**Kick-off: four-wheel robot car kit**

An education brand wants a four-wheel Arduino robot car kit, which we make under contract and it sells as its own. Buyers are learners of 14 and up, in clubs and at home, who build the car, program it and add to it. Plan for 10,000 kits a year.

What it must do:
- Drive at 0.45 m/s or more on level indoor floors with new cells, and cross door strips 5 mm high.
- Turn on the spot on floors with friction up to 0.8, both empty and with 0.5 kg on top.
- Follow a line of 20 mm black tape.
- Measure the distance to obstacles from 50 mm to 3 m, ahead and to both sides.
- Run on four AA cells (IEC R6, up to 14.5 x 50.5 mm): 6 V, and 5.4 W when driving. The controller must not reset when the wheels jam.
- Survive a wheel held still by hand: 0.095 N m at the wheel.

Limits:
- 300 x 180 x 120 mm, loose wires aside.
- 900 g with cells.

It must suit the brand's lessons:
- A controller of the UNO R3 pattern (68.6 x 53.3 mm, 2.54 mm headers), an L298N motor driver, and add-on modules with 2.54 mm plugs.
- Later lessons count wheel travel in steps of 12 mm or less, and add a small camera tilted by a 9 g hobby servo. The reader, camera and that servo are sold separately; the kit must be ready for them.
- Spare holes for the learner's own modules.
- Wiring visible from above after assembly.
- Built with ordinary classroom hand tools, with no soldering by the learner.

We have milling, turning, moulding, laser and sheet-metal work, printing, wood routing and board assembly in house. Outside suppliers cover castings, pressings, forgings, rubber, extrusions, springs and standard parts.

## Design

**Turning on the spot decides the drive**

Turning on the spot rules out a steered axle. The cheap way to skid-steer is two driven wheels and two plain ones, but that can't work here. About the driven axle, the plain tyres resist sideways with the whole wheelbase as their arm, while the driven tyres push with only half the track. At equal wheel loads the driven pair slips first, whatever the motor. So all four wheels are driven, the two on each side together.

A short wheelbase and a wide track reduce the scrubbing. Each gearmotor points toward the middle of the car, and its motor's shaft ends 53.5 mm from its axle. Two in line need 107 mm, so I take a wheelbase of 115 mm, which leaves 8 mm between the shaft ends. Laid across the car, behind gearboxes of the same 18.8 mm thickness, opposite motors would have 2.4 mm between their shafts and close off the middle. The track is 135 mm.

With 65 mm wheels and an estimated 730 g, each wheel carries 1.8 N, or 3.0 N with the payload. In a spin the forward share of the grip is 57.5 / 88.7 = 0.65. At friction 0.8 that takes 1.8 x 0.8 x 0.65 x 0.0325 = 0.030 N m a wheel empty, and 0.051 N m loaded.

Four AA cells with their fuse have about 0.7 ohm, and the L298N loses 2.3 V at stall. A size 130 motor (6 ohm, 3.6 mN m an ampere) then gets (6 - 2.3 - 0.25 x 0.7) / (6 + 4 x 0.7) = 0.40 A. Through 48:1 at 66 % efficiency that gives 0.046 N m. Running, the motor sees 6 - 2 - 0.9 x 0.7 = 3.4 V, which turns an unloaded wheel at 880 deg/s, or 0.50 m/s.

The loaded spin at friction 0.8 is therefore out of reach. It needs more than 53:1 just to match the stall torque, and speed then falls below 0.45 m/s. Widening the car to the 180 mm limit still needs 0.047 N m. I keep 48:1 and report the shortfall. A MOSFET bridge, which loses about 0.5 V at stall, would give 0.069 N m, but the lessons call for the L298N. So the buyer must say before release: may it be replaced, at the cost of more current in a jam, or is 0.2 kg enough at friction 0.8, which takes 2.28 x 0.8 x 0.65 x 0.0325 = 0.039 N m?

**The gearbox**

We need 40,000 gearboxes a year, so everything inside is moulded except the pin and the motor. An 8-tooth pinion drives a 26-tooth crown gear, which turns the drive through a right angle. Three spur meshes follow: 9/36, 18/27 and 13/32. All have module 0.5 and add up to 45 teeth, so they share one 11.25 mm centre distance. Two axes, the output shaft and a 2 mm steel pin, carry every gear but the motor's pinion.

The last mesh is the hardest worked. The 0.095 N m stall puts 0.095 / 0.008 = 12 N on a tooth 2.5 mm wide. That is 12 / (2.5 x 0.5 x 0.27) = 36 MPa, about half of what acetal bears. Nylon gears alternate with acetal ones, except in this last and slowest mesh, which is acetal on acetal and relies on its grease.

The ABS case halves have 1.3 mm walls, close on pegs with two tapping screws, and hold the motor in a neck with an LDPE strap. Wheel and encoder disc push onto the shaft's two flats by hand. Their bores have draft, so four straight crush ribs, 0.12 mm tight, do the gripping and the flats carry the torque. I estimate 70 N to seat a wheel, still to be tested. The tyre is a hollow natural-rubber shell stretched over the rim's lips.

**Two clear decks**

The gearmotors stand on a low deck. The boards don't fit between them, because opposite shaft ends are 40 mm apart and the controller is 53 mm wide. A single high deck with the motors hung below would take the boards, but the line probes would then dangle from a deck 26 mm higher. So I use two decks, cut by laser from 3 mm clear acrylic. The outline and its many openings need no tool, both decks are the same part, and the wiring shows through. Aluminium would hide it.

Six brass standoffs hold the decks 30 mm apart. The next shorter size, 25 mm, would bring the nuts under the upper deck down onto the gearboxes. Halfway between the standoffs the openings leave 51 mm of the 100 mm waist, so 5 N in the middle of a 114 mm span gives 5 x 114 / 4 / 77 = 1.9 MPa there. The waist leaves 4 mm to the tyres.

Each gearmotor is gripped between two acrylic brackets that hook under the deck, with two M3 x 30 screws through the lot. The heads face outward, 1.1 mm from the rim; the nuts and the 5 mm of screw and nut beyond the bracket must be on the inside.

**Seeing**

Four probes sit 16 mm apart on the lower deck's nose, closer than the tape is wide, so one is over it wherever it runs under the row. Their lamps hang just ahead of the deck with tips 12 mm above the floor, at the top of their best range of 8 to 12 mm, since the tyres settle under load.

Three fixed rangers would cover ahead and both sides, but they take six signal pins and see nothing between their beams. One HC-SR04 on a 9 g servo sweeps the whole front, and the later camera is meant to turn with it. Standing the servo shaft up, with the ranger above it, comes to 54 + 30.9 + 20 + 16.5 = 121.4 mm with its plug, over the limit. I hang the servo shaft down with its horn screwed into a fixed base, so that the case turns. Two ABS clamp halves squeeze the case, carry the ranger in front, and have arms for the tilt stage. Swinging about 30 g at 30 mm up to 500 deg/s in 0.05 s takes some 0.005 N m, against 0.05 N m rated.

**Power and wiring**

With everything stalled the cells give 2.3 A and sag to 6 - 2.3 x 0.7 = 4.4 V, too low for a 5 V regulator. A step-up converter on the sensor shield feeds the controller 6.6 V, and works down to 3 V at the cells. A resettable fuse between the middle cells holds 1.75 A, above the 1.5 A of an empty turn but not the 4 x 0.40 + 0.25 = 1.85 A that a loaded one can draw, and trips at 3.5 A. Each L298N channel feeds two motors, 0.8 A at stall against its 2 A. Motor leads are tied to the middle standoffs and rise through the deck's side slots. The ranger's and servo's leads loop with slack for the sweep.

**Building it**

Gearmotors, boards and battery holder arrive assembled and soldered. The learner fits out the upper deck, bolts the gearmotors and probes to the lower deck, adds the standoffs, feeds the leads up and screws the upper deck down. Wheels, the remaining jumpers and cells come last. Wheels pull off, and cells lift out of an open polypropylene tray.

**Check against the brief**

- Speed: 0.50 m/s worked out on new cells, before the load slows the motors; to be tested.
- Door strips: the probe tips are lowest, about 9.6 mm up with the payload by estimate, which clears 5 mm; the climb is to be tested. A 10 degree ramp would graze them.
- Spin turn: met empty in short turns (0.030 of 0.046 N m; the motors bear only 0.022 N m without a break). Missed with 0.5 kg: even friction 0.7 takes 0.045 N m, too close to count on untested, and the torque falls as the cells run down. The bridge or the payload must change.
- Payload on the deck: met, at about 2 MPa, or 6 at the edge of a hole, against some 10 that acrylic bears for long.
- Tape: spacing met; thresholds to be tested.
- Ranging: the module is rated for 20 mm to 4 m and pans 90 degrees each way; to be tested on the car.
- Supply: four R6 cells fit, in bays 14.7 mm wide that leave the spring 4.1 mm behind the longest cell. 6 V x 0.9 A = 5.4 W is an estimate, to be tested.
- No reset in a jam: missed in a long jam, to be tested in a short one. The converter gets 4.4 V and needs 3 V, but 2.3 A is more than the fuse is sure to hold, so a long jam may cut the supply. Before release the fuse must be a larger one that holds the whole jam current of the driver fitted even when warm, and still trips before the leads overheat. It will then no longer relieve stalled motors, so their heat has to be tested with it. The model still has the 1.75 A fuse and the L298N.
- Held wheel: met for the gears, at 36 MPa in the last mesh, about half of acetal's strength. Missed for the motor in a long stall, where it takes at least 0.40 A and bears 0.19 A without a break; it needs a cut-out of its own, not in the model yet.
- Size: 266 x 162 x 101 mm with the ranger at its farthest reach, inside 300 x 180 x 120 mm; met.
- Mass: 730 g by estimate; to be weighed.
- Controller pattern (68.58 x 53.34 mm), L298N and 2.54 mm module plugs: met. The headers aren't keyed, so a plug can go on backwards; the boards need printed marks that match the wires' colours.
- Travel counting: 20 slots, pi x 65 / 20 = 10.2 mm a step of the 12 allowed; met for the step. Missed for the reader, which has no seat of its own yet; the buyer must name its type, so that its holes can be drawn and its fit tested.
- Camera: a cradle and spare horns are in the kit, but the need is missed as drawn: the tilt servo would lie 90 to 102 mm above the floor, where the ranger's plug reaches 100 mm. The arms must rise or the plug move aside, and then the tilt stage is to be tested.
- Spare holes: met, with 35 of 4 mm in each deck, some of them under boards. Visible wiring: met but for the plugs of the two middle probes, under the pan head; the buyer must say if that will do.
- Tools: met with screwdrivers, a hex key, spanners, cutters for the cable ties and, for the ranger, a glue gun; the learner solders nothing.

Two weak spots stay open. There is no bumper, and the ranger stands 6 mm ahead of the deck, so a hit at full speed can break its glue or the servo; the deck needs a bumper that reaches past it. There is also no switch, and only taking out a cell stops the car; a switch must go into the holder's red lead.

design.py (build123d, millimetres) builds the pieces and their assembly, and ends with product, the parts list, where each made piece names the folder of its shop programs. Its other words: bodies: what moves as one, the first standing still; joins: how the copies of a body hold; joints: a tree, each at 0 in the pose drawn; couples: gears, screws, belts and cables; rolls: how it runs on the floor; cables: drawn only; order: each copy with the way it comes from, and how far; show: about six seconds of the product at work; along: threaded on before the wire is fixed; beside: lies by the product; carries: the load of its use; yearly: how many are made in a year; spec: the ratings, loads, sizes and flows of such a product; drives: what moves each axis; tools: tool points with their payload. Part 1 of 3:

FILE: design.py
"""Four-wheel robot car kit, assembled. x forward, y left, z up, origin on the floor under the middle of the decks."""

from math import acos, asin, atan, cos, degrees, pi, radians, sin, tan

from build123d import *


UP = (Align.CENTER, Align.CENTER, Align.MIN)
DOWN = (Align.CENTER, Align.CENTER, Align.MAX)
SIDES = (1, -1)
CORNERS = [(1, 1), (1, -1), (-1, 1), (-1, -1)]  # front left, front right, rear left, rear right
DRAFT = 0.7  # degrees, on moulded walls
PRESS = 0.1  # interference of moulded press fits
M3_HOLE, M3_LOOSE_HOLE, M2_HOLE = 3.2, 3.4, 2.2
WASHER_T = 0.5  # ISO 7089 M3
TAPPING_PILOT, TAPPING_SEAT = 1.6, 4  # for 2 mm thread-forming screws

# Wheels
WHEELBASE, TRACK = 115, 135
TYRE_D, TYRE_W, TYRE_WALL, TYRE_STRETCH = 65, 26.5, 2, 0.5
TYRE_SHOULDER = 2.3
TREAD_DEPTH, TREAD_PITCHES, TREAD_GROOVE = 0.7, 20, 2
TREAD_ROWS = [(0.8, 5.6, 2.4), (7.2, 12.4, -1.6)]  # from, to, lean of the blocks on each side of the middle
RIM_W, RIM_LIP_R, RIM_SEAT_R, RIM_BORE_R, RIM_LIP = 26, 25.5, 24.2, 22.7, 2
SPOKES, SPOKE_TIP, SPOKE_VALLEY_R, SPOKE_WALL, SPOKE_RIB, SPOKE_ROUND = 5, 6, 10.8, 1.2, 4, 0.6
SPOKE_Z, SPOKE_TIP_Z, SPOKE_TOP_Z = 22.2, 23.6, 24.8  # underside, face at the rim, face at the dish
DISH_R, DISH_Z, CAP_R, CAP_Z = 8.2, 21.9, 4.6, 24
HUB_R, HUB_OUT, HUB_CORE = 4, 5.5, 3  # the hub stands out of the inner face
DISC_D, DISC_T, DISC_HUB_D, DISC_HUB_FLAT, DISC_HUB_H, DISC_Z = 25, 2.5, 8.4, 6.6, 1, 14.8
DISC_SLOTS, DISC_SLOT_R, DISC_SLOT_W, DISC_LEAD_IN = 20, (7, 10.8), (1.1, 1.7), 0.4

# Gearmotor (TT pattern): origin on the output axis in the seam, motor toward -x, cover toward +z
CASE_W, CASE_T, CASE_FRONT, CASE_BACK, CASE_CORNER, CASE_WALL = 23, 18.8, 11.3, -25.5, 5, 1.3
NECK_END, NECK_R, NECK_HALF = -36.5, 11.3, 8.8
LUG_END, LUG_W, LUG_T, LUG_HOLE_X, LUG_HOLE = 16.5, 5.2, 2.8, 13.8, 2.8
MOUNT_X, MOUNT_PITCH = -20.5, 17.5
CASE_SCREWS, CASE_SCREW_Z = [(-22.5, 4.8), (-22.5, -4.8)], 7.4
CASE_PEGS, PEG_D, PEG_H = [(8.3, 8.3), (8.3, -8.3), (-7, 9.4), (-7, -9.4)], 1.6, 2.5
LOCATOR_D, LOCATOR_H = 4, 2
HOOK_X, HOOK_L, HOOK_W, HOOK_GAP, HOOK_T, HOOK_BARB = -30.2, 1.4, 4.6, 1.2, 1, 0.8
STRAP_T, STRAP_W, STRAP_TIP_W, STRAP_TIP, STRAP_RING, STRAP_STRETCH = 0.9, 7.6, 8.6, -27.4, 12, 0.3
SHAFT_D, SHAFT_FLAT, SHAFT_L, SHAFT_ROUND, SHAFT_PLAY = 5.4, 3.7, 37, 20.4, 0.2
SHAFT_CORE_D, SHAFT_CORE_DEPTH = 1.65, 17.5
PUSH_PLAY, PUSH_FIT, RIB_LAND = 0.1, 0.12, 0.1  # wheel and disc go on by hand: the bore is clear of the shaft, four crush ribs grip it, and the flats carry the torque
MOTOR_D, MOTOR_FLATS, MOTOR_CAN, MOTOR_L, MOTOR_SHAFT_D, MOTOR_SHAFT_L = 20.1, 15.1, 20, 25, 2, 9  # size 130
MOTOR_BOSS_D, MOTOR_BOSS_H, MOTOR_TAIL_D, MOTOR_TAIL_H = 6.1, 1.6, 8, 2
MOTOR_TAG_Y, MOTOR_TAG_BACK, MOTOR_TAG_OUT, MOTOR_TAB = 5.8, 22, 9.2, (2.6, 1.4)
STRAP_BACK = CASE_BACK - MOTOR_L + STRAP_STRETCH
COMMUTATOR_D = 3.4
KNURL_D, KNURL_TEETH = 2.15, 12  # on the motor's shaft, under the pinion

# Gear train, 26/8 x 36/9 x 27/18 x 32/13 = 48; teeth and plain bores are greased; counts and profile shift
MODULE, PRESSURE, BACKLASH, TIP_LAND = 0.5, radians(20), 0.1, 0.15
# Teeth, profile shift, addendum, dedendum. The teeth are long, so that each contact ratio stays over 1 when the play of the bores opens the centres by 0.3
MOTOR_PINION, CROWN_TEETH = (8, 0.4, 1, 1.3), 26
CROWN_PINION, LARGE_WHEEL = (9, 0.45, 1, 1.6), (36, -0.45, 1.4, 1.2)
LARGE_PINION, SMALL_WHEEL = (18, 0, 1.15, 1.35), (27, 0, 1.15, 1.35)
SMALL_PINION, OUTPUT_WHEEL = (13, 0.2, 1.1, 1.3), (32, -0.2, 1.1, 1.3)
PIN_X = -MODULE * (CROWN_PINION[0] + LARGE_WHEEL[0]) / 2
PIN_D, PIN_L, PIN_SOCKET, PIN_PLAY = 2, 18, 2.05, 0.15
END_PLAY = 0.1
CROWN_Z = (-4, -2.8, -1.65, 2.9)  # underside, roots and tips of the face teeth, top of the pinion
CROWN_R = (6.2, 7.2)
LARGE_Z, SMALL_Z, OUTPUT_Z = (-1.2, 0.8, 5), (3, 4.6, 7.8), (5.1, 7.6, 7.8)  # underside, top of the wheel, top; each stack floats 0.5
PINION_FACE, PINION_HUB_D, PINION_HUB_L, PINION_BORE = 4, 3.4, 2.5, 1.95

# Decks
SHEET = 3
DECK_L, DECK_W, WAIST, WELL_X, TAB_L, DECK_ROUND = 254, 150, 100, 92.5, 34, 1
NOSE_KNEE = (119.3, 48)  # where the flat arc of each end meets the arc of the wing
DECK_GAP = 30
AXLE_Z = TYRE_D / 2
LOWER_TOP = AXLE_Z - CASE_W / 2
LOWER_Z, UPPER_Z = LOWER_TOP - SHEET, LOWER_TOP + DECK_GAP
UPPER_TOP = UPPER_Z + SHEET
MOTOR_Y = 38.6
BRACKET_X = WHEELBASE / 2 + MOUNT_X
BRACKET_W, BRACKET_H, BRACKET_HEAD_W, BRACKET_HEAD_H, SLOT_PLAY = 12, 28, 16, 4.5, 0.3
TAB_STANDOFF_Y = 56.5
STANDOFFS = [(x * 114, y * 47) for x, y in CORNERS] + [(0, y * TAB_STANDOFF_Y) for y in SIDES]
STANDOFF_AF, STANDOFF_THREAD = 5, 8
END_SLOT_X, END_SLOT_L, END_SLOT_W = 114, 66, 3.4
WING_SLOT = ((98.5, 63.5), (112, 39))
PORT_X, PORT_D = 96, 20
WINDOW_X, WINDOW, WINDOW_YS = 92, (8.4, 4.4), (17, 25, 33, 41)  # the tail has the first three
CROSS_Y, CROSS_LONG, CROSS_SHORT = 22.3, (19, 6.6), (6.6, 14.4)
SIDE_SLOT_Y, SIDE_SLOT = 48.7, (14, 4.6)
MIDDLE_WINDOW_AT, MIDDLE_WINDOW = (1.5, 21.7), (8.4, 4.6)
SPARE_D = 4
SPARE_QUADS = [(97.3, 50.5), (WHEELBASE / 2, 33.7), (WHEELBASE / 2, 11), (7, 70)]  # in all four quarters
SPARE_PAIRS = [(83.4, 5.3), (84, 43), (54.3, 43), (36.7, 5), (-82, 45.5), (-88, 45.5)]  # left and right
SPARE_MIDDLE = [WHEELBASE / 2, 32.4, 25.6, 3.4, -3.4, -WHEELBASE / 2, -74.6]
SMALL_QUADS, SMALL_SINGLE = [(106.8, 59.6), (122, 7)], (-12, -46)

# Boards; 2.54 mm headers with 0.64 mm pins
PCB, PITCH, PIN, PIN_HOLE, PIN_OUT, PIN_TAIL = 1.6, 2.54, 0.64, 1, 6, 3
SOCKET_H, PLUG_L, ANGLE_BACK, PIN_GRIP = 8.5, 14, 1.5, 0.61
TERMINAL_PITCH, TERMINAL_H, TERMINAL_FRONT, TERMINAL_BACK, TERMINAL_MOUTH, TERMINAL_HOLE = 5, 10, 4, 3.6, 3.6, 1.3
TERMINAL_CAGE, TERMINAL_FLOOR, TERMINAL_SCREW = (3.6, 4.8, 5.6), 0.8, 8.8
SPACER_H, PROBE_SPACER_H = 5, 3  # the power jack clears the tyre, and the probes' pins the deck
BOARD_Z = UPPER_TOP + SPACER_H
UNO_OUTLINE = [(0, 0), (66.04, 0), (66.04, 2.54), (68.58, 5.08), (68.58, 37.85), (66.04, 40.39), (66.04, 51.82), (64.52, 53.34), (0, 53.34)]  # UNO R3
UNO_HOLES, UNO_TIGHT_HOLE = [(13.97, 2.54), (66.04, 7.62), (66.04, 35.56)], (15.24, 50.8)  # UNO R3; M2 beside the socket
UNO_SOCKETS = {"high": ((30.226, 50.8), 10), "low": ((54.61, 50.8), 8), "power": ((36.83, 2.54), 8), "analog": ((57.15, 2.54), 6)}  # UNO R3
SHIELD_STACK = {"high": ((32.766, 50.8), 8), "low": UNO_SOCKETS["low"], "power": ((39.37, 2.54), 6), "analog": UNO_SOCKETS["analog"]}
SHIELD_OUTLINE = [(11.5, -2), (66.04, -2), (66.04, 2.54), (68.58, 5.08), (68.58, 37.85), (66.04, 40.39), (66.04, 55), (11.5, 55)]
SHIELD_PORTS, SHIELD_ANALOG, SHIELD_TERMINAL = [(20 + 12 * k, 35.5) for k in range(4)], (36, 19), (16, 4.5)
SHIELD_HOLES = [UNO_TIGHT_HOLE, UNO_HOLES[2]]
SHIELD_SELECTOR = (24, 5)  # three pins for a two-pin link, so that no setting joins the cells to the 5 V rail
DRIVER_SIZE, DRIVER_HOLES = 43, [(x * 18.5, y * 18.5) for x, y in CORNERS]
DRIVER_OUTPUTS, DRIVER_POWER, DRIVER_INPUTS = [((-17.3, -7), -90), ((17.3, -7), 90)], (-7.4, -17.3), (7.95, -19)
DRIVER_JUMPERS = [*[((DRIVER_INPUTS[0] - side * 2.5 * PITCH, DRIVER_INPUTS[1] + PITCH / 2), 90) for side in SIDES], ((-9.5, -10.8), 0)]  # two enables; the regulator's stays open
CHIP_Y, CHIP_ROWS, CHIP_PINS, CHIP_TAB, CHIP_HOLE_Z = 12, (9.58, 4.5), 15, 1.6, 17.5  # Multiwatt 15, from the back of its tab
SINK_W, SINK_H, SINK_BASE, SINK_FIN, SINK_FIN_L, SINK_FINS, SINK_CHEEK = 23, 24, 3, 1.2, 7, (2.6, 6.7, 10.9), 6
SINK_LAND = 4.6  # thicker between the middle fins, for the screw
TRACKER_L, TRACKER_W, TRACKER_HOLES = 43, 38, [(-2, 15.3), (-2, -15.3)]
TRACKER_INPUTS, TRACKER_OUTPUT = [(17.5, 9.4 * (1.5 - k)) for k in range(4)], (-15, -10)
PROBE_BACK, PROBE_FRONT, PROBE_W, PROBE_HEADER = -8, 6.8, 14, (-4.9, 0)
PROBE_PADS_X, LAMP_Y, LAMP_D, LAMP_FLANGE, LAMP_L = 5, 3.2, 5, 5.8, 8.6
PROBE_YS, PROBE_Z = (24, 8, -8, -24), LOWER_TOP + PROBE_SPACER_H  # on the lower deck
LAMP_X = DECK_L / 2 - END_SLOT_X + LAMP_FLANGE / 2 + 0.3  # just ahead of the deck's edge, which backs the lamps in a bump
LAMP_TIP_Z = 12  # they read best 8 to 12 above the floor, and the loaded tyres give up to 2.4
CONTROLLER_AT = Location((-50, 46.5, BOARD_Z), -90)
SHIELD_AT = CONTROLLER_AT * Pos(0, 0, PCB + SOCKET_H + PITCH)
DRIVER_AT = Location((32, 19, BOARD_Z), -90)
TRACKER_AT = Pos(26, -26.5, BOARD_Z)
PROBES_AT = [Pos(END_SLOT_X, y, PROBE_Z) for y in PROBE_YS]

# Battery tray for four IEC R6 (AA) cells
CELL_D, CELL_L, BAY_PITCH = 14.3, 50.3, 15.7  # each bay takes the largest cell, 14.5 x 50.5
TRAY_L, TRAY_W, TRAY_H, TRAY_SIDE_H, TRAY_WALL, TRAY_FLOOR = 58, 64.4, 16, 12, 1.4, 2.2
TRAY_ROUND, TRAY_FLOOR_ROUND, TRAY_END_ROUND, TRAY_SLIT = 1.5, 4, 6, (1.5, 6)
TRAY_RECESS, TRAY_RECESS_D, TRAY_GROOVE = 0.4, 6.4, (1.6, 9)  # outside the end walls
LEAD_HOLES_AT, LEAD_HOLE_D, LEAD_HOLE_PITCH = (17.8, 8), 1.7, 2.9
TRAY_NOTCH, DIVIDER_T, DIVIDER_LOW = (24, 4), 0.9, 6
TRAY_HOLE_Y, TRAY_X = 24.5, -WINDOW_X
BAYS = [BAY_PITCH * (1.5 - k) for k in range(4)]
CELL_Z = TRAY_FLOOR + CELL_D / 2
TRAY_INSIDE, TRAY_OUTSIDE = TRAY_L / 2 - TRAY_WALL - 0.06, TRAY_L / 2 - TRAY_RECESS  # the end walls at the eyelets, with their draft
EYELET_D, EYELET_HEAD, EYELET_T, SPRING_FOOT = 2.4, 4.4, 0.5, 0.3
CONTACT_FACE, CONTACT_RAMP = 3.2, 18  # the plus eyelet's head is a flat cone, up which the cell's pip slides
SPRING_R, SPRING_WIRE, SPRING_TURNS, SPRING_BITE = (4.2, 2.4), 0.6, 3, 0.2
FUSE_BODY, FUSE_TABS = (11, 5, 0.9), (20, 4, 0.2)  # in place of the middle link
TIE_BUNDLE, TIE_W, TIE_T, TIE_HEAD, TIE_Z = 7.4, 2.5, 1, (3.6, 5, 4.7), 44.3
TIED_LEADS, TIE_INBOARD = [(0.75, 3.25), (2.2, 2.85)], 0.9  # the lower and the upper tag's lead, beside and inboard of the standoff

# Pan head: the servo hangs shaft down and its case turns
PAN_X = PORT_X
BASE_L, BASE_W, BASE_T, BASE_HOLE_PITCH, BASE_SEAT = 37, 34, 2.5, (31, 28), 0.8
BASE_MIDDLE = END_SLOT_X - BASE_HOLE_PITCH[0] / 2 - PAN_X
BASE_FRONT_HOLES, BASE_REAR_HOLES = ([(BASE_MIDDLE + end * BASE_HOLE_PITCH[0] / 2, side * BASE_HOLE_PITCH[1] / 2) for side in SIDES] for end in SIDES)
CUP_D, CUP_H, CUP_WALL, CUP_FLOOR, HORN_SEAT = 22, 9, 1.3, (4.2, 7), 5.5
HORN_HUB_D, HORN_H, HORN_T, HORN_WEB, HORN_ROOT, HORN_TIP, HORN_SHORT_W = 7, 3.7, 1.5, 1.2, 5.6, 3.8, 3.8
HORN_TRIMMED, HORN_SHORT, HORN_LONG, HORN_HOLES, HORN_SCREW_R = 8.8, 8, 16, (4.7, 6.7, 8.7, 10.7, 12.7, 14.5), 6.7
SERVO_L, SERVO_W, SERVO_NEAR, SERVO_EARS, SERVO_EAR_PITCH = 22.8, 12.2, 6.1, 32.3, 27.8  # 9 g micro servo
SERVO_SPLINE_D, SERVO_SPLINE_TEETH, SERVO_SPLINE_H, SERVO_COLLAR_D = 4.8, 21, 3, 11.6
SERVO_Z = dict(deck=4, ear=8.3, ear_top=10.8, lead=23, top=26.7)  # above the collar's face
SERVO_SEAMS, SERVO_SCREW_IN, SERVO_SCREW_SEAT = (11.6, 22.4), 1.6, 0.5  # its case has three parts
SERVO_MIDDLE = SERVO_L / 2 - SERVO_NEAR
HORN_Z = UPPER_TOP + HORN_SEAT
COLLAR_Z = HORN_Z + HORN_WEB + SERVO_SPLINE_H
CLAMP_LIFT = 5.8  # the clamp's lower edge above the collar's face
CLAMP_L, CLAMP_WALL, CLAMP_BAR_H, CLAMP_STEP, CLAMP_POST_L, CLAMP_POST_H = 36.6, 2, 7.5, 4.5, 6.7, 11.3
CLAMP_FRONT, CLAMP_REAR = SERVO_MIDDLE + CLAMP_L / 2, SERVO_MIDDLE - CLAMP_L / 2
CLAMP_IN = SERVO_W / 2
CLAMP_ARM_Y, CLAMP_ROUND = 16, 2  # outer face of each arm: a second servo fits between the two
CLAMP_SCREWS, CLAMP_SCREW_Y = [(SERVO_MIDDLE + end * 15, 8.1) for end in SIDES], 1.4
CLAMP_GAP, EAR_PLAY = 0.4, 0.3  # the halves stay apart, so that the screws squeeze the servo
CLAMP_RIBS = (13, -2.4)
PIVOT, PIVOT_R, ARM_KNEE = (29, 26.6), 5, (14, 30)
PIVOT_PIN_D, PIVOT_PIN_L, PIVOT_SHOULDER, PIVOT_PLAY = 4.8, 3.6, 0.6, 0.2
HORN_PLAY, HORN_RIM, HORN_PILOT = 0.1, 1.2, 1.1
ARM_WINDOW = [(18, 13.5), (18, 22.5), (12.8, 22.2), (3.3, 15), (3.3, 13.5)]
RANGER_W, RANGER_H, RANGER_Z, EYE_D, EYE_L, EYE_PITCH = 45, 20, 73.5, 16, 12, 26  # HC-SR04
CRADLE_L, CRADLE_W, CRADLE_T, CRADLE_CORNER, CRADLE_STEP = 38, 31, 1.8, 8, (12, 3.5)
CLIP_X, CLIP_L, CLIP_H, CLIP_T, CLIP_BARB = -2, 15, 12, 1.4, 0.8
EAR_T, EAR_R, POST_T, POST_R = 2.2, 4.3, 3.5, 2.2
CLIP_Y, CLIP_NOSE, CLIP_WINDOW = CRADLE_W / 2 - EAR_T - 0.1, 1.8, 3
TILT_X, TILT_DROP = 8, 7  # the tilt axis under the cradle: the ear's hole, and the output of a servo on the posts
TILT_COLLAR_Y = HORN_WEB + SERVO_SPLINE_H - HORN_T - CLAMP_ARM_Y  # of that servo on the head, with its horn in the right arm's seat
CRADLE_Y = CLAMP_ARM_Y + PIVOT_SHOULDER + PIVOT_PLAY + EAR_T - CRADLE_W / 2  # of the cradle on the head, with its ear on the left arm's pin
POST_Y = TILT_COLLAR_Y + SERVO_Z["ear_top"] + POST_T / 2 - CRADLE_Y
LUGS = [  # under the cradle: x, y, thickness, end radius, lean of the rear and the front edge, hole
    (TILT_X, (CRADLE_W - EAR_T) / 2, EAR_T, EAR_R, (40, DRAFT), PIVOT_PIN_D + PIVOT_PLAY),
    (TILT_X - SERVO_MIDDLE - SERVO_EAR_PITCH / 2, POST_Y, POST_T, POST_R, (25, DRAFT), TAPPING_PILOT),
    (TILT_X - SERVO_MIDDLE + SERVO_EAR_PITCH / 2, POST_Y, POST_T, POST_R, (DRAFT, DRAFT), TAPPING_PILOT)]
USB_GRIP, USB_SLEEVE = (16, 11, 28), 8


def polar(r, angle):
    return r * cos(angle), r * sin(angle)


def pin_places(columns, rows=1):
    """The pins of a header about its middle, column by column."""
    return [((c - (columns - 1) / 2) * PITCH, (r - (rows - 1) / 2) * PITCH) for c in range(columns) for r in range(rows)]


def terminal_places(poles):
    return [((k - (poles - 1) / 2) * TERMINAL_PITCH, 0) for k in range(poles)]


def chip_places():
    return [((k - CHIP_PINS // 2) * PITCH / 2, -CHIP_ROWS[k % 2]) for k in range(CHIP_PINS)]


def moved(places, at, angle=0):
    """Points of a part, as they lie on its board."""
    return [tuple((Location((*at, 0), angle) * Pos(*place)).position)[:2] for place in places]


# ---------------------------------------------------------------- chassis

def board_screw_places():
    """Where M3 screws hold the boards on the upper deck."""
    boards = [(CONTROLLER_AT, UNO_HOLES), (DRIVER_AT, DRIVER_HOLES), (TRACKER_AT, TRACKER_HOLES)]
    return [tuple((at * Pos(*hole)).position)[:2] for at, holes in boards for hole in holes]


def small_screw_places():
    """Where M2 screws go: the controller's tight corner, and the rear of the pan base."""
    return [tuple((CONTROLLER_AT * Pos(*UNO_TIGHT_HOLE)).position)[:2], *[(PAN_X + x, y) for x, y in BASE_REAR_HOLES]]


def make_deck():
    with BuildPart() as deck:
        with BuildSketch() as plan:
            with BuildLine():
                bow = ThreePointArc((NOSE_KNEE[0], -NOSE_KNEE[1]), (DECK_L / 2, 0), NOSE_KNEE)
                TangentArc(NOSE_KNEE, (WELL_X, DECK_W / 2), tangent=bow % 1)
                TangentArc(bow @ 0, (WELL_X, -DECK_W / 2), tangent=-(bow % 0))
                Line((WELL_X, DECK_W / 2), (WELL_X, -DECK_W / 2))
            make_face()
            mirror(about=Plane.YZ)
            Rectangle(2 * WELL_X, WAIST)
            Rectangle(TAB_L, DECK_W)
            fillet([v for v in plan.vertices() if abs(v.Y) > NOSE_KNEE[1] + 1], DECK_ROUND)
            for x, y in CORNERS:
                with Locations((x * BRACKET_X, y * (MOTOR_Y - CASE_T / 2 - SHEET / 2)), (x * BRACKET_X, y * (MOTOR_Y + CASE_T / 2 + SHEET / 2))):
                    Rectangle(BRACKET_W + SLOT_PLAY, SHEET + SLOT_PLAY, mode=Mode.SUBTRACT)
                with Locations((x * WHEELBASE / 2, y * CROSS_Y)):
                    Rectangle(*CROSS_LONG, mode=Mode.SUBTRACT)
                    Rectangle(*CROSS_SHORT, mode=Mode.SUBTRACT)
                with Locations([(x * WINDOW_X, y * across) for across in (WINDOW_YS if x > 0 else WINDOW_YS[:3])]):
                    Rectangle(*WINDOW, mode=Mode.SUBTRACT)
                outer, inner = (Vector(x * along, y * across) for along, across in WING_SLOT)
                SlotCenterPoint((outer + inner) / 2, outer, END_SLOT_W, mode=Mode.SUBTRACT)
            with GridLocations(2 * END_SLOT_X, 0, 2, 1):
                SlotOverall(END_SLOT_L, END_SLOT_W, rotation=90, mode=Mode.SUBTRACT)
            with GridLocations(2 * PORT_X, 0, 2, 1):
                Circle(PORT_D / 2, mode=Mode.SUBTRACT)
            with GridLocations(0, 2 * SIDE_SLOT_Y, 1, 2):
                Rectangle(*SIDE_SLOT, mode=Mode.SUBTRACT)
            with Locations([(MIDDLE_WINDOW_AT[0], y * MIDDLE_WINDOW_AT[1]) for y in SIDES]):
                Rectangle(*MIDDLE_WINDOW, mode=Mode.SUBTRACT)
            with Locations([(x * a, y * b) for a, b in SPARE_QUADS for x, y in CORNERS] + [(a, y * b) for a, b in SPARE_PAIRS for y in SIDES]
                           + [(a, 0) for a in SPARE_MIDDLE]):
                Circle(SPARE_D / 2, mode=Mode.SUBTRACT)
            with Locations([(x * a, y * b) for a, b in SMALL_QUADS for x, y in CORNERS] + [SMALL_SINGLE] + STANDOFFS):
                Circle(M3_HOLE / 2, mode=Mode.SUBTRACT)
            with Locations(board_screw_places()):
                Circle(M3_HOLE / 2, mode=Mode.SUBTRACT)
            with Locations(small_screw_places()):
                Circle(M2_HOLE / 2, mode=Mode.SUBTRACT)
        extrude(amount=SHEET)
    return deck.part


def make_motor_bracket():
    """The shoulders of its head lie on y = 0 and bear under the deck."""
    with BuildPart() as bracket:
        with BuildSketch() as outline:
            Rectangle(BRACKET_W, BRACKET_H, align=(Align.CENTER, Align.MIN))
            Rectangle(BRACKET_HEAD_W, BRACKET_HEAD_H, align=(Align.CENTER, Align.MAX))
            levels = outline.vertices().group_by(Axis.Y)
            fillet(levels[0] + levels[-1], 1.5)
            with Locations((0, SHEET + CASE_W / 2)), GridLocations(0, MOUNT_PITCH, 1, 2):
                Circle(M3_LOOSE_HOLE / 2, mode=Mode.SUBTRACT)
        extrude(amount=SHEET)
    return bracket.part


def make_standoff():
    with BuildPart() as standoff:
        Cylinder(0.59 * STANDOFF_AF, DECK_GAP, align=UP)
        chamfer(standoff.edges().filter_by(GeomType.CIRCLE), 0.4)
        with BuildSketch():
            RegularPolygon(STANDOFF_AF / 2, 6, major_radius=False)
        extrude(amount=DECK_GAP, mode=Mode.INTERSECT)
        with Locations((0, 0, 0), (0, 0, DECK_GAP - STANDOFF_THREAD)):
            Cylinder(1.5, STANDOFF_THREAD, align=UP, mode=Mode.SUBTRACT)
    return standoff.part


# ---------------------------------------------------------------- wheels

def double_d(d, flat):
    with BuildSketch() as outline:
        Circle(d / 2)
        Rectangle(2 * d, flat, mode=Mode.INTERSECT)
    return outline.sketch


def ribbed_bore(depth):
    """It takes the output shaft from its mouth on z = 0. The walls have draft, and a straight crush rib runs along each flat and each round side."""
    mouth = PUSH_PLAY + 2 * depth * tan(radians(DRAFT))
    with BuildPart() as bore:
        extrude(double_d(SHAFT_D + mouth, SHAFT_FLAT + mouth), depth, taper=DRAFT)
        with BuildSketch():
            for size, angle in ((SHAFT_D, 0), (SHAFT_FLAT, 90)):
                with PolarLocations((size - PUSH_FIT) / 2, 2, start_angle=angle):
                    Polygon((0, RIB_LAND / 2), (0, -RIB_LAND / 2), (1, -0.6), (1, 0.6), align=None)
        extrude(amount=depth, mode=Mode.SUBTRACT)
    return bore.part


def serration(d, teeth):
    with BuildSketch() as outline:
        Polygon([polar(d / 2 - 0.2 * (k % 2), pi * k / teeth) for k in range(2 * teeth)], align=None)
    return outline.sketch


def spoke_star():
    reach = (RIM_BORE_R + RIM_SEAT_R) / 2
    with BuildSketch() as star:
        spoke = [(reach, -SPOKE_TIP / 2), (reach, SPOKE_TIP / 2), polar(SPOKE_VALLEY_R, pi / SPOKES)]
        Polygon([point for k in range(SPOKES) for point in moved(spoke, (0, 0), 360 * k / SPOKES)], align=None)
        fillet([v for v in star.vertices() if Vector(v).length < 2 * SPOKE_VALLEY_R - 1], 2.5)
    return star.sketch


def make_rim():
    """The inner face lies on z = 0."""
    star = spoke_star()
    hub_top = DISH_Z - 1.3
    with BuildPart() as rim:
        with BuildSketch(Plane.XZ) as face:  # spoke faces, dish and cap
            Polygon((0, hub_top), (DISH_R + 0.4, hub_top), (DISH_R + 1, SPOKE_Z), (RIM_SEAT_R, SPOKE_Z), (RIM_SEAT_R, SPOKE_TIP_Z), (DISH_R, SPOKE_TOP_Z),
                    (DISH_R - 1, DISH_Z), (CAP_R + 0.2, DISH_Z), (CAP_R, CAP_Z), (0, CAP_Z), align=None)
            fillet([v for v in face.vertices() if v.X > 0 and v.Y > SPOKE_TIP_Z + 0.1], 0.9)
        revolve(axis=Axis.Z)
        extrude(star, RIM_W, mode=Mode.INTERSECT)
        fillet([edge for edge in rim.faces().filter_by(GeomType.CONE).sort_by(SortBy.AREA)[-1].outer_wire().edges() if (edge @ 0.5).Z > SPOKE_TIP_Z + 0.1], SPOKE_ROUND)
        with BuildPart():  # a wall under the edge of each spoke
            with BuildSketch(Plane.XY.offset(SPOKE_Z).reverse()):
                add(star)
            extrude(amount=SPOKE_RIB, taper=1)
            with BuildSketch(Plane.XY.offset(SPOKE_Z - SPOKE_RIB)):
                add(star)
                offset(amount=-SPOKE_WALL, kind=Kind.INTERSECTION)
            extrude(amount=SPOKE_RIB, taper=1, mode=Mode.SUBTRACT)
        with BuildSketch(Plane.XZ):  # barrel with its two lips, and the hub
            Polygon((RIM_BORE_R + 0.8, 0), (RIM_LIP_R, 0), (RIM_LIP_R, RIM_LIP - 0.3), (RIM_SEAT_R, RIM_LIP), (RIM_SEAT_R, RIM_W - RIM_LIP),
                    (RIM_LIP_R, RIM_W - RIM_LIP + 0.3),
                    (RIM_LIP_R, RIM_W), (RIM_SEAT_R - 0.2, RIM_W), (RIM_SEAT_R - 0.4, RIM_W - 0.9), (RIM_BORE_R + 0.1, RIM_W - 0.9),
                    (RIM_BORE_R, SPOKE_Z), (RIM_BORE_R + 0.3, 0.5), align=None)
            Polygon((0, -HUB_OUT), (HUB_R, -HUB_OUT), (HUB_R + 0.3, hub_top), (0, hub_top), align=None)
        revolve(axis=Axis.Z)
        bore_end = MOTOR_Y + SHAFT_L / 2 - (TRACK - RIM_W) / 2
        with Locations((0, 0, -HUB_OUT)):
            add(ribbed_bore(HUB_OUT + bore_end), mode=Mode.SUBTRACT)
        with BuildSketch(Plane.XY.offset(-HUB_OUT)):
            add(double_d(SHAFT_D + 0.8, SHAFT_FLAT + 0.8))
        extrude(amount=0.5, taper=45, mode=Mode.SUBTRACT)
        with Locations((0, 0, bore_end)):
            Cone(HUB_CORE / 2 + 0.2, HUB_CORE / 2, CAP_Z - 1.5 - bore_end, align=UP, mode=Mode.SUBTRACT)
    return rim.part


def tyre_crown(grow):
    """The crown and the two shoulders, so far outside the floor of the tread; the crown is round about the wheel's middle."""
    crown = TYRE_D / 2 - TREAD_DEPTH
    knee = degrees(asin((TYRE_W / 2 - TYRE_SHOULDER) / (crown - TYRE_SHOULDER)))
    with BuildLine() as line:
        CenterArc((0, 0), crown + grow, -knee, 2 * knee)
        for side in SIDES:
            CenterArc(polar(crown - TYRE_SHOULDER, radians(side * knee)), TYRE_SHOULDER + grow, side * knee, side * (90 - knee))
    return line.line


def make_tyre():
    """A hollow shell about z = 0, with a bead behind each lip of the rim and four rows of leaning blocks."""
    lip, bead = RIM_W / 2 - RIM_LIP, RIM_SEAT_R - TYRE_STRETCH
    with BuildPart() as tread:
        with BuildSketch(Plane.XZ):
            with BuildLine():
                for grow in (TREAD_DEPTH, -TREAD_DEPTH):
                    add(tyre_crown(grow))
                widest = tyre_crown(0).vertices().sort_by(Axis.Y)[-1].X
                for side in SIDES:
                    Line((widest, side * (TYRE_W / 2 - TREAD_DEPTH)), (widest, side * (TYRE_W / 2 + TREAD_DEPTH)))
            make_face()
        revolve(axis=Axis.Z)
        half = pi * TYRE_D / TREAD_PITCHES / 2 - TREAD_GROOVE / 2
        with BuildSketch(Plane.YZ):
            for side in SIDES:
                for near, far, lean in TREAD_ROWS:
                    with Locations((side * (half + TREAD_GROOVE / 2) / 2, 0)):  # the two sides are half a pitch apart
                        Polygon(*[(-half - lean / 2, side * near), (half - lean / 2, side * near), (half + lean / 2, side * far),
                                  (-half + lean / 2, side * far)][::side], align=None)
        extrude(amount=TYRE_D, mode=Mode.INTERSECT)
    with BuildPart() as tyre:
        with BuildSketch(Plane.XZ):
            with BuildLine():
                add(tyre_crown(0))
                add(tyre_crown(-TYRE_WALL))
                for side in SIDES:
                    Polyline([(r, side * z) for r, z in ((widest, TYRE_W / 2), (RIM_LIP_R - TYRE_STRETCH, RIM_W / 2 - 0.2),
                                                         (RIM_LIP_R - TYRE_STRETCH, lip + 0.3), (bead, lip), (bead, lip - 1.8), (bead + 2, lip - 1.6),
                                                         (widest, TYRE_W / 2 - TYRE_WALL))])
            make_face()
        revolve(axis=Axis.Z)
        with PolarLocations(0, TREAD_PITCHES):
            add(tread.part.solids())
    return tyre.part


def make_encoder_disc():
    """It carries nothing, and the opening in the deck, into which it dips, keeps it on its shaft."""
    (near, far), (narrow, wide) = DISC_SLOT_R, DISC_SLOT_W
    with BuildPart() as disc:
        with BuildSketch():
            Circle(DISC_D / 2)
            with PolarLocations(0, DISC_SLOTS):
                Polygon((near, -narrow / 2), (far, -wide / 2), (far, wide / 2), (near, narrow / 2), align=None, mode=Mode.SUBTRACT)
        extrude(amount=DISC_T)
        fillet(disc.faces().sort_by(Axis.Z)[-1].outer_wire().edges(), 0.4)
        with BuildSketch(Plane.XY.offset(DISC_T)):
            add(double_d(DISC_HUB_D, DISC_HUB_FLAT))
        extrude(amount=DISC_HUB_H, taper=10)
        add(ribbed_bore(DISC_T + DISC_HUB_H), mode=Mode.SUBTRACT)
        extrude(double_d(SHAFT_D + 0.6, SHAFT_FLAT + 0.6), DISC_LEAD_IN, taper=45, mode=Mode.SUBTRACT)
    return disc.part


# ---------------------------------------------------------------- gearmotor

def case_plan(inset):
    with BuildSketch() as plan:
        with Locations(((CASE_FRONT + CASE_BACK) / 2, 0)):
            Rectangle(CASE_FRONT - CASE_BACK - 2 * inset, CASE_W - 2 * inset)
        fillet(plan.vertices().group_by(Axis.X)[-1], CASE_CORNER - inset)
    return plan.sketch


def neck(radius, half, start, end):
    """Half of a round body with a flat, along x; its ends have draft."""
    with BuildPart() as body:
        with BuildSketch():
            with Locations(((start + end) / 2, 0)):
                Rectangle(abs(end - start), 4 * radius)
        extrude(amount=half, taper=DRAFT)
        Cylinder(radius, 200, rotation=(0, 90, 0), mode=Mode.INTERSECT)
    return body.part


def cored(d, depth):
    """Both radii and the height of a moulded hole that is d at its far end."""
    return d / 2 + depth * tan(radians(DRAFT)), d / 2, depth


def case_half():
    """What both halves of the gearbox share. The seam lies on z = 0."""
    half, floor = CASE_T / 2, CASE_T / 2 - CASE_WALL
    with BuildPart() as shell:
        extrude(case_plan(0), half, taper=DRAFT)
        fillet(shell.edges().group_by(Axis.Z)[-1].sort_by(Axis.X)[1:], 0.7)
        add(neck(NECK_R, NECK_HALF, CASE_BACK + 1, NECK_END))
        with BuildSketch():
            with Locations((LUG_END, 0)):
                RectangleRounded(LUG_END - CASE_FRONT + 1, LUG_W, 0.8, align=(Align.MAX, Align.CENTER))
            with Locations((LUG_HOLE_X, 0)):
                Circle(LUG_HOLE / 2, mode=Mode.SUBTRACT)
        extrude(amount=LUG_T / 2)
        extrude(case_plan(CASE_WALL), floor, taper=DRAFT, mode=Mode.SUBTRACT)
        with Locations([(MOUNT_X, side * MOUNT_PITCH / 2) for side in SIDES]):
            Cone(2.6, 2.7, floor, align=UP)
        with Locations(CASE_SCREWS):
            Cone(2, 2.6, floor, align=UP)
        with Locations(CASE_PEGS):
            Cone(PEG_D / 2 + 0.9, PEG_D / 2 + 1, floor, align=UP)
        add(neck(MOTOR_D / 2 + 0.05, MOTOR_FLATS / 2 + 0.05, CASE_BACK + 0.1, NECK_END - 1), mode=Mode.SUBTRACT)
        with Locations((CASE_BACK, 0)):
            Cylinder(MOTOR_BOSS_D / 2 + 0.05, 2 * MOTOR_BOSS_H + 0.6, rotation=(0, 90, 0), mode=Mode.SUBTRACT)
        with BuildSketch(Plane.XZ):  # strap hook; the window under its barb frees the mould
            barb, top = NECK_HALF + HOOK_GAP, NECK_HALF + HOOK_GAP + HOOK_T
            Polygon((HOOK_X - HOOK_L - 0.8, NECK_HALF), (HOOK_X, NECK_HALF), (HOOK_X, barb), (HOOK_X + HOOK_BARB, barb), (HOOK_X + HOOK_BARB, top),
                    (HOOK_X - HOOK_L / 2, top), align=None)
        extrude(amount=HOOK_W / 2, both=True)
        with Locations((HOOK_X, 0, 0)):
            Box(HOOK_L, HOOK_W + 0.4, NECK_HALF, align=(Align.MIN, Align.CENTER, Align.MIN), mode=Mode.SUBTRACT)
        with Locations([(MOUNT_X, side * MOUNT_PITCH / 2) for side in SIDES]):
            Cone(*cored(M3_HOLE, half), align=UP, mode=Mode.SUBTRACT)
    return shell.part


def make_gear_case():
    """The outer half: it carries the pin, the pegs and the screws' threads."""
    floor = CASE_T / 2 - CASE_WALL
    with BuildPart() as case:
        add(case_half())
        with Locations((0, 0, floor)):  # the large gear stands on the bearing boss
            Cone(3.75, 3.85, floor + LARGE_Z[0] - END_PLAY, align=DOWN)
        with Locations((PIN_X, 0, floor)):
            Cone(2, 2.1, floor + CROWN_Z[0] - END_PLAY, align=DOWN)
            Cylinder(PIN_SOCKET / 2, floor, align=DOWN, mode=Mode.SUBTRACT)
        Cone(*cored(SHAFT_D + SHAFT_PLAY, CASE_T / 2), align=UP, mode=Mode.SUBTRACT)
        with Locations(CASE_PEGS):
            Cone(PEG_D / 2 - 0.15, PEG_D / 2 - 0.03, PEG_H, align=DOWN)
        with Locations(CASE_SCREWS):
            Cylinder(TAPPING_PILOT / 2, floor, align=UP, mode=Mode.SUBTRACT)
    return case.part


def make_gear_cover():
    """The inner half: its locating peg holds the end of the gear pin."""
    with BuildPart() as cover:
        add(case_half())
        with Locations((PIN_X, 0, CASE_T / 2)):
            Cone(LOCATOR_D / 2 + 0.1, LOCATOR_D / 2, LOCATOR_H, align=UP)
        with Locations((PIN_X, 0, 0)):
            Cylinder(PIN_SOCKET / 2, PIN_L - CASE_T / 2 + CASE_WALL + 0.2, align=UP, mode=Mode.SUBTRACT)
        Cylinder((SHAFT_D + SHAFT_PLAY) / 2, CASE_T, mode=Mode.SUBTRACT)
        with Locations(CASE_PEGS):
            Cone(*cored(PEG_D - 0.2, CASE_T / 2 - CASE_WALL), align=UP, mode=Mode.SUBTRACT)
        with Locations([(x, y, CASE_T / 2) for x, y in CASE_SCREWS]):
            CounterBoreHole(M2_HOLE / 2, TAPPING_SEAT / 2, CASE_T / 2 - CASE_SCREW_Z)
    return cover.part


def strap_inside(grow=0):
    """What the strap runs round, seen along y."""
    steps = [(STRAP_BACK - grow, MOTOR_FLATS / 2 + 0.1), (NECK_END - 0.5, NECK_HALF + 0.02), (STRAP_TIP, NECK_HALF + 0.17)]
    with BuildSketch(Plane.XZ) as inside:
        Polygon([(x, -z - grow) for x, z in steps] + [(x, z + grow) for x, z in steps[::-1]], align=None)
        fillet(inside.vertices().group_by(Axis.X)[0], 1.5 + grow)
    return inside.sketch


def make_motor_strap():
    """It is moulded short, and stretches over the motor to its hooks."""
    with BuildPart() as strap:
        extrude(strap_inside(STRAP_T), STRAP_RING, both=True)
        extrude(strap_inside(), STRAP_RING, both=True, mode=Mode.SUBTRACT)
        with BuildSketch():
            Polygon((STRAP_BACK - 1, -STRAP_W / 2), (STRAP_TIP, -STRAP_TIP_W / 2), (STRAP_TIP, STRAP_TIP_W / 2), (STRAP_BACK - 1, STRAP_W / 2), align=None)
        extrude(amount=CASE_T, both=True, mode=Mode.INTERSECT)
        with BuildSketch(Plane.YZ.offset(STRAP_BACK)):
            Circle(STRAP_RING / 2)
        extrude(amount=-STRAP_T)
        with Locations((STRAP_BACK, 0, 0)):
            Cylinder(MOTOR_TAIL_D / 2 + 0.1, 4 * STRAP_T, rotation=(0, 90, 0), mode=Mode.SUBTRACT)
        with Locations((HOOK_X, 0, 0)):
            Box(3 * HOOK_L, HOOK_W + 0.4, 2 * CASE_T, align=(Align.MAX, Align.CENTER, Align.CENTER), mode=Mode.SUBTRACT)
    return strap.part


def involute(angle):
    return tan(angle) - angle


def half_tooth(teeth, shift, radius):
    """Half the angle that a tooth spans at this radius."""
    pitch = MODULE * teeth / 2
    return (pi / 2 + 2 * shift * tan(PRESSURE)) / teeth - BACKLASH / (4 * pitch) + involute(PRESSURE) - involute(acos(min(1, pitch * cos(PRESSURE) / radius)))


def gear_outline(teeth, shift, addendum, dedendum):
    """An involute spur gear with a tooth toward -x."""
    pitch = MODULE * teeth / 2
    root, tip = pitch - MODULE * (dedendum - shift), pitch + MODULE * (addendum + shift)
    while 2 * tip * half_tooth(teeth, shift, tip) < TIP_LAND:
        tip -= 0.01
    start = max(root, pitch * cos(PRESSURE))
    tooth = lambda k, side, r: polar(r, pi + 2 * pi * k / teeth + side * half_tooth(teeth, shift, r))
    with BuildSketch() as outline:
        with BuildLine():
            for k in range(teeth):
                for side in SIDES:
                    ThreePointArc([tooth(k, side, r) for r in (start, (start + tip) / 2, tip)])
                    if start > root:
                        Line(tooth(k, side, root), tooth(k, side, start))
                Line(tooth(k, -1, tip), tooth(k, 1, tip))
                Line(tooth(k, 1, root), tooth(k + 1, -1, root))
        make_face()
    return outline.sketch


def compound_gear(wheel, pinion, levels, bore):
    with BuildPart() as gear:
        for teeth, low, high in ((wheel, *levels[:2]), (pinion, *levels[1:])):
            with BuildSketch(Plane.XY.offset(low)):
                add(gear_outline(*teeth))
            extrude(amount=high - low)
        Cylinder(bore / 2, CASE_T, mode=Mode.SUBTRACT)
    return gear.part


def make_large_gear():
    return compound_gear(LARGE_WHEEL, LARGE_PINION, LARGE_Z, SHAFT_D + SHAFT_PLAY)


def make_small_gear():
    return compound_gear(SMALL_WHEEL, SMALL_PINION, SMALL_Z, PIN_D + PIN_PLAY)


def crown_tooth(radius):
    """At each radius a face tooth is the rack tooth that rolls with the motor pinion there."""
    teeth, shift = MOTOR_PINION[:2]
    rolling = radius * teeth / CROWN_TEETH
    slope = tan(acos(MODULE * teeth / 2 * cos(PRESSURE) / rolling))
    half = lambda z: pi * radius / CROWN_TEETH - rolling * half_tooth(teeth, shift, rolling) - BACKLASH * 0.75 + (-z - rolling) * slope
    root, tip = CROWN_Z[1:3]
    with BuildSketch(Plane.YZ.offset(-radius)) as section:
        Polygon((-half(root), root), (half(root), root), (half(tip), tip), (-half(tip), tip), align=None)
    return section.sketch


def make_crown_gear():
    low, root, _, top = CROWN_Z
    with BuildPart() as tooth:
        loft([crown_tooth(r) for r in CROWN_R])
    with BuildPart() as crown:
        with Locations((0, 0, low)):
            Cylinder(CROWN_R[1] + 0.1, root - low, align=UP)
        with PolarLocations(0, CROWN_TEETH):
            add(tooth.part)
        with BuildSketch(Plane.XY.offset(root)):
            add(gear_outline(*CROWN_PINION))
        extrude(amount=top - root)
        Cylinder((PIN_D + PIN_PLAY) / 2, CASE_T, mode=Mode.SUBTRACT)
    return crown.part


def make_motor_pinion():
    """The end of the motor's shaft lies on z = 0."""
    with BuildPart() as pinion:
        extrude(gear_outline(*MOTOR_PINION), PINION_FACE, dir=(0, 0, -1))
        with Locations((0, 0, -PINION_FACE)):
            Cylinder(PINION_HUB_D / 2, PINION_HUB_L, align=DOWN)
        Cylinder(PINION_BORE / 2, CASE_T, mode=Mode.SUBTRACT)
    return pinion.part


def make_output_shaft():
    low, high, collar = OUTPUT_Z
    with BuildPart() as shaft:
        extrude(double_d(SHAFT_D, SHAFT_FLAT), SHAFT_L / 2, both=True)
        chamfer(shaft.edges().group_by(Axis.Z)[0] + shaft.edges().group_by(Axis.Z)[-1], 0.3)
        Cylinder(SHAFT_D / 2, SHAFT_ROUND)
        with BuildSketch(Plane.XY.offset(low)):
            add(gear_outline(*OUTPUT_WHEEL))
        extrude(amount=high - low)
        with Locations((0, 0, high)):
            Cylinder(SHAFT_D / 2 + 1, collar - high, align=UP)
        with Locations([Plane((0, 0, side * SHAFT_L / 2), z_dir=(0, 0, -side)) for side in SIDES]):
            Cone(*cored(SHAFT_CORE_D, SHAFT_CORE_DEPTH), align=UP, mode=Mode.SUBTRACT)
    return shaft.part


def make_gear_pin():
    with BuildPart() as pin:
        Cylinder(PIN_D / 2, PIN_L, align=UP)
        chamfer(pin.edges().filter_by(GeomType.CIRCLE), 0.2)
    return pin.part


# The motor's front lies on z = 0 and its shaft points to +z; the tags stand out of the flat toward -y.

def cap_ribs():
    """Two ribs on each round side of the cap; they lie in notches of the can."""
    with BuildPart() as ribs:
        with Locations((0, 0, -MOTOR_CAN - 0.9)), GridLocations(MOTOR_D - 0.8, MOTOR_TAB[0] + 0.8, 2, 2):
            Box(1.6, 0.8, 4.6)
    return ribs.part


def can_tabs():
    """Between the ribs, the can's two tabs are staked over the cap."""
    with BuildPart() as tabs:
        with BuildSketch(Plane.XY.offset(-MOTOR_CAN)):
            Circle(MOTOR_D / 2)
            Circle(MOTOR_D / 2 - 0.5, mode=Mode.SUBTRACT)
            Rectangle(2 * MOTOR_D, MOTOR_TAB[0], mode=Mode.INTERSECT)
        extrude(amount=-MOTOR_TAB[1])
    return tabs.part

def make_motor_can():
    with BuildPart() as can:
        extrude(double_d(MOTOR_D, MOTOR_FLATS), -MOTOR_CAN)
        fillet(can.edges().group_by(Axis.Z)[-1], 0.8)
        with BuildSketch(Plane.XY.offset(-0.6)):
            add(double_d(MOTOR_D - 1, MOTOR_FLATS - 1))
        extrude(amount=-MOTOR_CAN, mode=Mode.SUBTRACT)
        add(cap_ribs(), mode=Mode.SUBTRACT)
        add(can_tabs())
        Cylinder(MOTOR_BOSS_D / 2, MOTOR_BOSS_H, align=UP)  # holds the front bush
        Cylinder(MOTOR_SHAFT_D / 2 + 0.02, 10, mode=Mode.SUBTRACT)
    return can.part


def make_motor_magnets():
    with BuildPart() as magnets:
        with BuildSketch(Plane.XY.offset(-2.5)):
            add(double_d(MOTOR_D - 1, MOTOR_FLATS - 3.5))
            Circle(6.7, mode=Mode.SUBTRACT)
        extrude(amount=-12.5)
    return magnets.part


def make_motor_brushes():
    """Two leaves on the commutator, whose tails are the solder tags."""
    with BuildPart() as brushes:
        with BuildSketch(Plane.XY.offset(-MOTOR_TAG_BACK)):
            on, out, flat = COMMUTATOR_D / 2, MOTOR_TAG_Y, -MOTOR_FLATS / 2
            Polygon((on, 1.5), (on, flat + 1.6), (out - 0.15, flat + 1.6), (out - 0.15, -MOTOR_TAG_OUT), (out + 0.15, -MOTOR_TAG_OUT),
                    (out + 0.15, flat + 1.9), (on + 0.3, flat + 1.9), (on + 0.3, 1.5), align=None)
            mirror(about=Plane.YZ)
        extrude(amount=1, both=True)
    return brushes.part


def make_motor_cap():
    with BuildPart() as cap:
        with BuildSketch(Plane.XY.offset(-MOTOR_CAN)):
            add(double_d(MOTOR_D, MOTOR_FLATS))
        extrude(amount=MOTOR_CAN - MOTOR_L)
        fillet(cap.edges().group_by(Axis.Z)[0], 1.5)
        with Locations((0, 0, -MOTOR_L)):
            Cylinder(MOTOR_TAIL_D / 2, MOTOR_TAIL_H, align=DOWN)
        add(cap_ribs())
        add(can_tabs(), mode=Mode.SUBTRACT)
        with BuildSketch(Plane.XY.offset(-MOTOR_CAN)):
            add(double_d(MOTOR_D - 3, MOTOR_FLATS - 3))
        extrude(amount=MOTOR_CAN - MOTOR_L + 1.2, mode=Mode.SUBTRACT)
        Cylinder(MOTOR_SHAFT_D / 2 + 0.02, 4 * MOTOR_L, mode=Mode.SUBTRACT)
        add(make_motor_brushes(), mode=Mode.SUBTRACT)
    return cap.part


def rotor_poles():
    with BuildSketch() as poles:
        Circle(6.3)
        Circle(5.3, mode=Mode.SUBTRACT)
        with PolarLocations(6, 3, start_angle=60):
            Rectangle(4, 1.6, mode=Mode.SUBTRACT)
        with PolarLocations(2.8, 3):
            Rectangle(5.6, 1.6)
    return poles.sketch


def make_motor_rotor():  # three poles and a commutator
    with BuildPart() as rotor:
        with Locations((0, 0, MOTOR_SHAFT_L)):
            Cylinder(MOTOR_SHAFT_D / 2, MOTOR_SHAFT_L + MOTOR_L + MOTOR_TAIL_H + 1, align=DOWN)
        chamfer(rotor.edges().filter_by(GeomType.CIRCLE), 0.2)
        with BuildSketch(Plane.XY.offset(MOTOR_SHAFT_L - 1)):
            add(serration(KNURL_D, KNURL_TEETH))
        extrude(amount=-PINION_FACE)
        with BuildSketch(Plane.XY.offset(-4.5)):
            add(rotor_poles())
        extrude(amount=-9)
        with Locations((0, 0, -0.7)):
            Cylinder(1.8, 1, align=DOWN)  # thrust washer
        with Locations((0, 0, -MOTOR_L + 1.3)):
            Cylinder(COMMUTATOR_D / 2, 7, align=UP)
        with Locations((0, 0, -18)):
            Cylinder(4, 0.8)
    return rotor.part


def make_motor_coils():
    with BuildPart() as coil:
        with BuildSketch(Plane.YZ.offset(1.8)):
            with Locations((0, -9)):
                RectangleRounded(4.8, 12.6, 1.8)
                Rectangle(1.6, 9, mode=Mode.SUBTRACT)
        extrude(amount=2.8)
    with BuildPart() as coils:
        with PolarLocations(0, 3):
            add(coil.part)
    return coils.part


# ---------------------------------------------------------------- pan head

def horn_outline(arms, play=0):
    """arms: direction, length and width at the root of each."""
    with BuildSketch() as outline:
        Circle(HORN_HUB_D / 2 + play)
        for angle, length, root in arms:
            tip = (root + (HORN_TIP - root) * length / HORN_LONG) / 2
            with Locations(Rot(0, 0, angle)):
                Polygon((0, -root / 2 - play), (length - tip, -tip - play), (length - tip, tip + play), (0, root / 2 + play), align=None)
                with Locations((length - tip, 0)):
                    Circle(tip + play)
    return outline.sketch


CROSS_ARMS = [(90, HORN_TRIMMED, HORN_ROOT), (270, HORN_TRIMMED, HORN_ROOT), (0, HORN_SHORT, HORN_SHORT_W), (180, HORN_SHORT, HORN_SHORT_W)]
ONE_ARM = [(0, HORN_LONG, HORN_ROOT)]
HORN_SCREWS = [(0, side * HORN_SCREW_R) for side in SIDES]


def horn(arms, screws=()):
    with BuildPart() as part:
        extrude(horn_outline(arms), HORN_T)
        Cylinder(HORN_HUB_D / 2, HORN_H, align=UP)
        with BuildSketch(Plane.XY.offset(HORN_WEB)):
            add(serration(SERVO_SPLINE_D, SERVO_SPLINE_TEETH))
        extrude(amount=HORN_H, mode=Mode.SUBTRACT)
        Hole(M2_HOLE / 2)
        with Locations([polar(r, radians(angle)) for angle, length, _ in arms for r in HORN_HOLES if r < length - 1]):
            Hole(0.5)
        for place in screws:
            with Locations(place):
                Hole(0.75)
    return part.part


def make_cross_horn():
    return horn(CROSS_ARMS, HORN_SCREWS)


def make_double_horn():
    return horn([(0, HORN_LONG, HORN_ROOT), (180, HORN_LONG, HORN_ROOT)])


def make_single_horn():
    return horn(ONE_ARM)


def make_pan_base():
    """The pan axis is z, and the underside lies on z = 0."""
    under, floor = CUP_FLOOR
    with BuildPart() as base:
        with BuildSketch():
            with Locations((BASE_MIDDLE, 0)):
                RectangleRounded(BASE_L, BASE_W, 2.5)
        extrude(amount=BASE_T, taper=2)
        fillet(base.edges().group_by(Axis.Z)[-1], 0.4)
        Cone(CUP_D / 2 + 0.2, CUP_D / 2, CUP_H, align=UP)
        fillet([edge for edge in base.edges().filter_by(GeomType.CIRCLE).filter_by_position(Axis.Z, BASE_T - 0.1, BASE_T + 0.1) if edge.is_closed], 0.8)
        with Locations((0, 0, floor)):
            Cylinder(CUP_D / 2 - CUP_WALL, CUP_H, align=UP, mode=Mode.SUBTRACT)
        Cone(CUP_D / 2 - CUP_WALL, CUP_D / 2 - CUP_WALL - 0.1, under, align=UP, mode=Mode.SUBTRACT)
        with Locations((0, 0, under)), PolarLocations(HORN_SCREW_R, len(CROSS_ARMS)):
            Cone(1.55, 1.65, under - 0.5, align=DOWN)
        with BuildSketch(Plane.XY.offset(HORN_SEAT)):
            add(horn_outline(CROSS_ARMS, HORN_PLAY))
        extrude(amount=CUP_H, mode=Mode.SUBTRACT)
        Hole(2.5)
        with PolarLocations(HORN_SCREW_R, len(CROSS_ARMS)):
            Hole(HORN_PILOT / 2)
        for places, d in ((BASE_FRONT_HOLES, M3_HOLE), (BASE_REAR_HOLES, M2_HOLE)):  # the M2 heads sink in, the M3 heads bear on the rims
            with Locations([(x, y, BASE_T) for x, y in places]):
                CounterBoreHole(d / 2, TAPPING_SEAT / 2 + 0.1, BASE_SEAT)
    return base.part


def across(side, y):
    """A plane at y on that side of the head, on which a sketch has the head's x and z."""
    return Plane.XZ.offset(-side * y)


def clamp_section(side, inner):
    """The bar, the sloping step and the arm, from the outer faces in to y = inner of the bar."""
    bar, knee, top = CLAMP_IN + CLAMP_WALL, CLAMP_BAR_H + CLAMP_STEP, PIVOT[1] + 2 * PIVOT_R
    thick, bend = bar - inner, CLAMP_WALL * tan(atan((CLAMP_ARM_Y - bar) / CLAMP_STEP) / 2)
    points = [(bar, 0), (bar, CLAMP_BAR_H), (CLAMP_ARM_Y, knee), (CLAMP_ARM_Y, top), (CLAMP_ARM_Y - thick, top), (CLAMP_ARM_Y - thick, knee + bend),
              (inner, CLAMP_BAR_H + bend), (inner, 0)]
    with BuildSketch(Plane.YZ) as section:
        Polygon([(side * y, z) for y, z in points][::side], align=None)
    return section.sketch


def clamp_half(side):
    """The pan axis is z, the lower edge lies on z = 0, and the two halves face each other across y = 0."""
    bar, (x, z) = CLAMP_IN + CLAMP_WALL, PIVOT
    with BuildPart() as half:
        extrude(clamp_section(side, CLAMP_IN), 2 * CLAMP_L, both=True)
        with BuildSketch(Plane.XZ) as outline:
            Polygon((CLAMP_REAR, 0), (CLAMP_FRONT, 0), (CLAMP_FRONT, z - PIVOT_R), (x, z - PIVOT_R), (x, z + PIVOT_R), ARM_KNEE,
                    (CLAMP_REAR, CLAMP_POST_H), align=None)
            fillet([v for v in outline.vertices() if v.X < x and abs(v.Y - CLAMP_POST_H) > 1], CLAMP_ROUND)
            with Locations(PIVOT):
                Circle(PIVOT_R)
            with BuildSketch(mode=Mode.SUBTRACT) as window:
                Polygon(ARM_WINDOW, align=None)
                fillet(window.vertices(), 0.8)
        extrude(amount=2 * CLAMP_ARM_Y, both=True, mode=Mode.INTERSECT)
        with BuildPart():  # the posts, with slots for the servo's ears
            with BuildSketch(across(side, CLAMP_ARM_Y)) as posts:
                with Locations((SERVO_MIDDLE, CLAMP_POST_H / 2)), GridLocations(CLAMP_L - CLAMP_POST_L, 0, 2, 1):
                    Rectangle(CLAMP_POST_L, CLAMP_POST_H)
                feet = posts.vertices().group_by(Axis.Y)[0].sort_by(Axis.X)
                fillet([feet[0], feet[-1]], CLAMP_ROUND)
            extrude(amount=side * (CLAMP_ARM_Y - CLAMP_GAP / 2), taper=0.55)
            extrude(clamp_section(side, -CLAMP_ARM_Y), 2 * CLAMP_L, both=True, mode=Mode.INTERSECT)
            with BuildSketch(Plane.XZ):
                with Locations((SERVO_MIDDLE, (SERVO_Z["ear"] + SERVO_Z["ear_top"]) / 2 - CLAMP_LIFT)):
                    Rectangle(SERVO_EARS + EAR_PLAY, SERVO_Z["ear_top"] - SERVO_Z["ear"] + EAR_PLAY)
            extrude(amount=-side * CLAMP_IN, taper=0.55, mode=Mode.SUBTRACT)
        for rib in CLAMP_RIBS:
            with BuildSketch(Plane.YZ.offset(rib)):
                Polygon([(side * bar, CLAMP_BAR_H - 3), (side * (bar + 4), CLAMP_BAR_H + 2.6), (side * bar, CLAMP_BAR_H + 0.5)][::side], align=None)
            extrude(amount=0.6, both=True)
    return half.part


def make_left_clamp():
    """It takes the screws' heads and has the pin for the tilt cradle."""
    with BuildPart() as clamp:
        add(clamp_half(1))
        with Locations(Plane(origin=(PIVOT[0], CLAMP_ARM_Y, PIVOT[1]), z_dir=(0, 1, 0))):
            Cylinder(PIVOT_R - 1.2, PIVOT_SHOULDER, align=UP)
            Cone(PIVOT_PIN_D / 2, PIVOT_PIN_D / 2 - 0.1, PIVOT_PIN_L, align=UP)
            chamfer(clamp.edges().group_by(Axis.Y)[-1], 0.4)
            with Locations((0, 0, -CLAMP_WALL)):  # cored from behind
                Cone(1.2, 1.1, CLAMP_WALL + 1.6, align=UP, mode=Mode.SUBTRACT)
        for x, z in CLAMP_SCREWS:
            with Locations(Plane(origin=(x, CLAMP_SCREW_Y, z), z_dir=(0, 1, 0))):
                Cone(TAPPING_SEAT / 2, TAPPING_SEAT / 2 + 0.15, CLAMP_ARM_Y - CLAMP_SCREW_Y, align=UP, mode=Mode.SUBTRACT)
                Cylinder(M2_HOLE / 2, CLAMP_SCREW_Y, align=DOWN, mode=Mode.SUBTRACT)
    return clamp.part
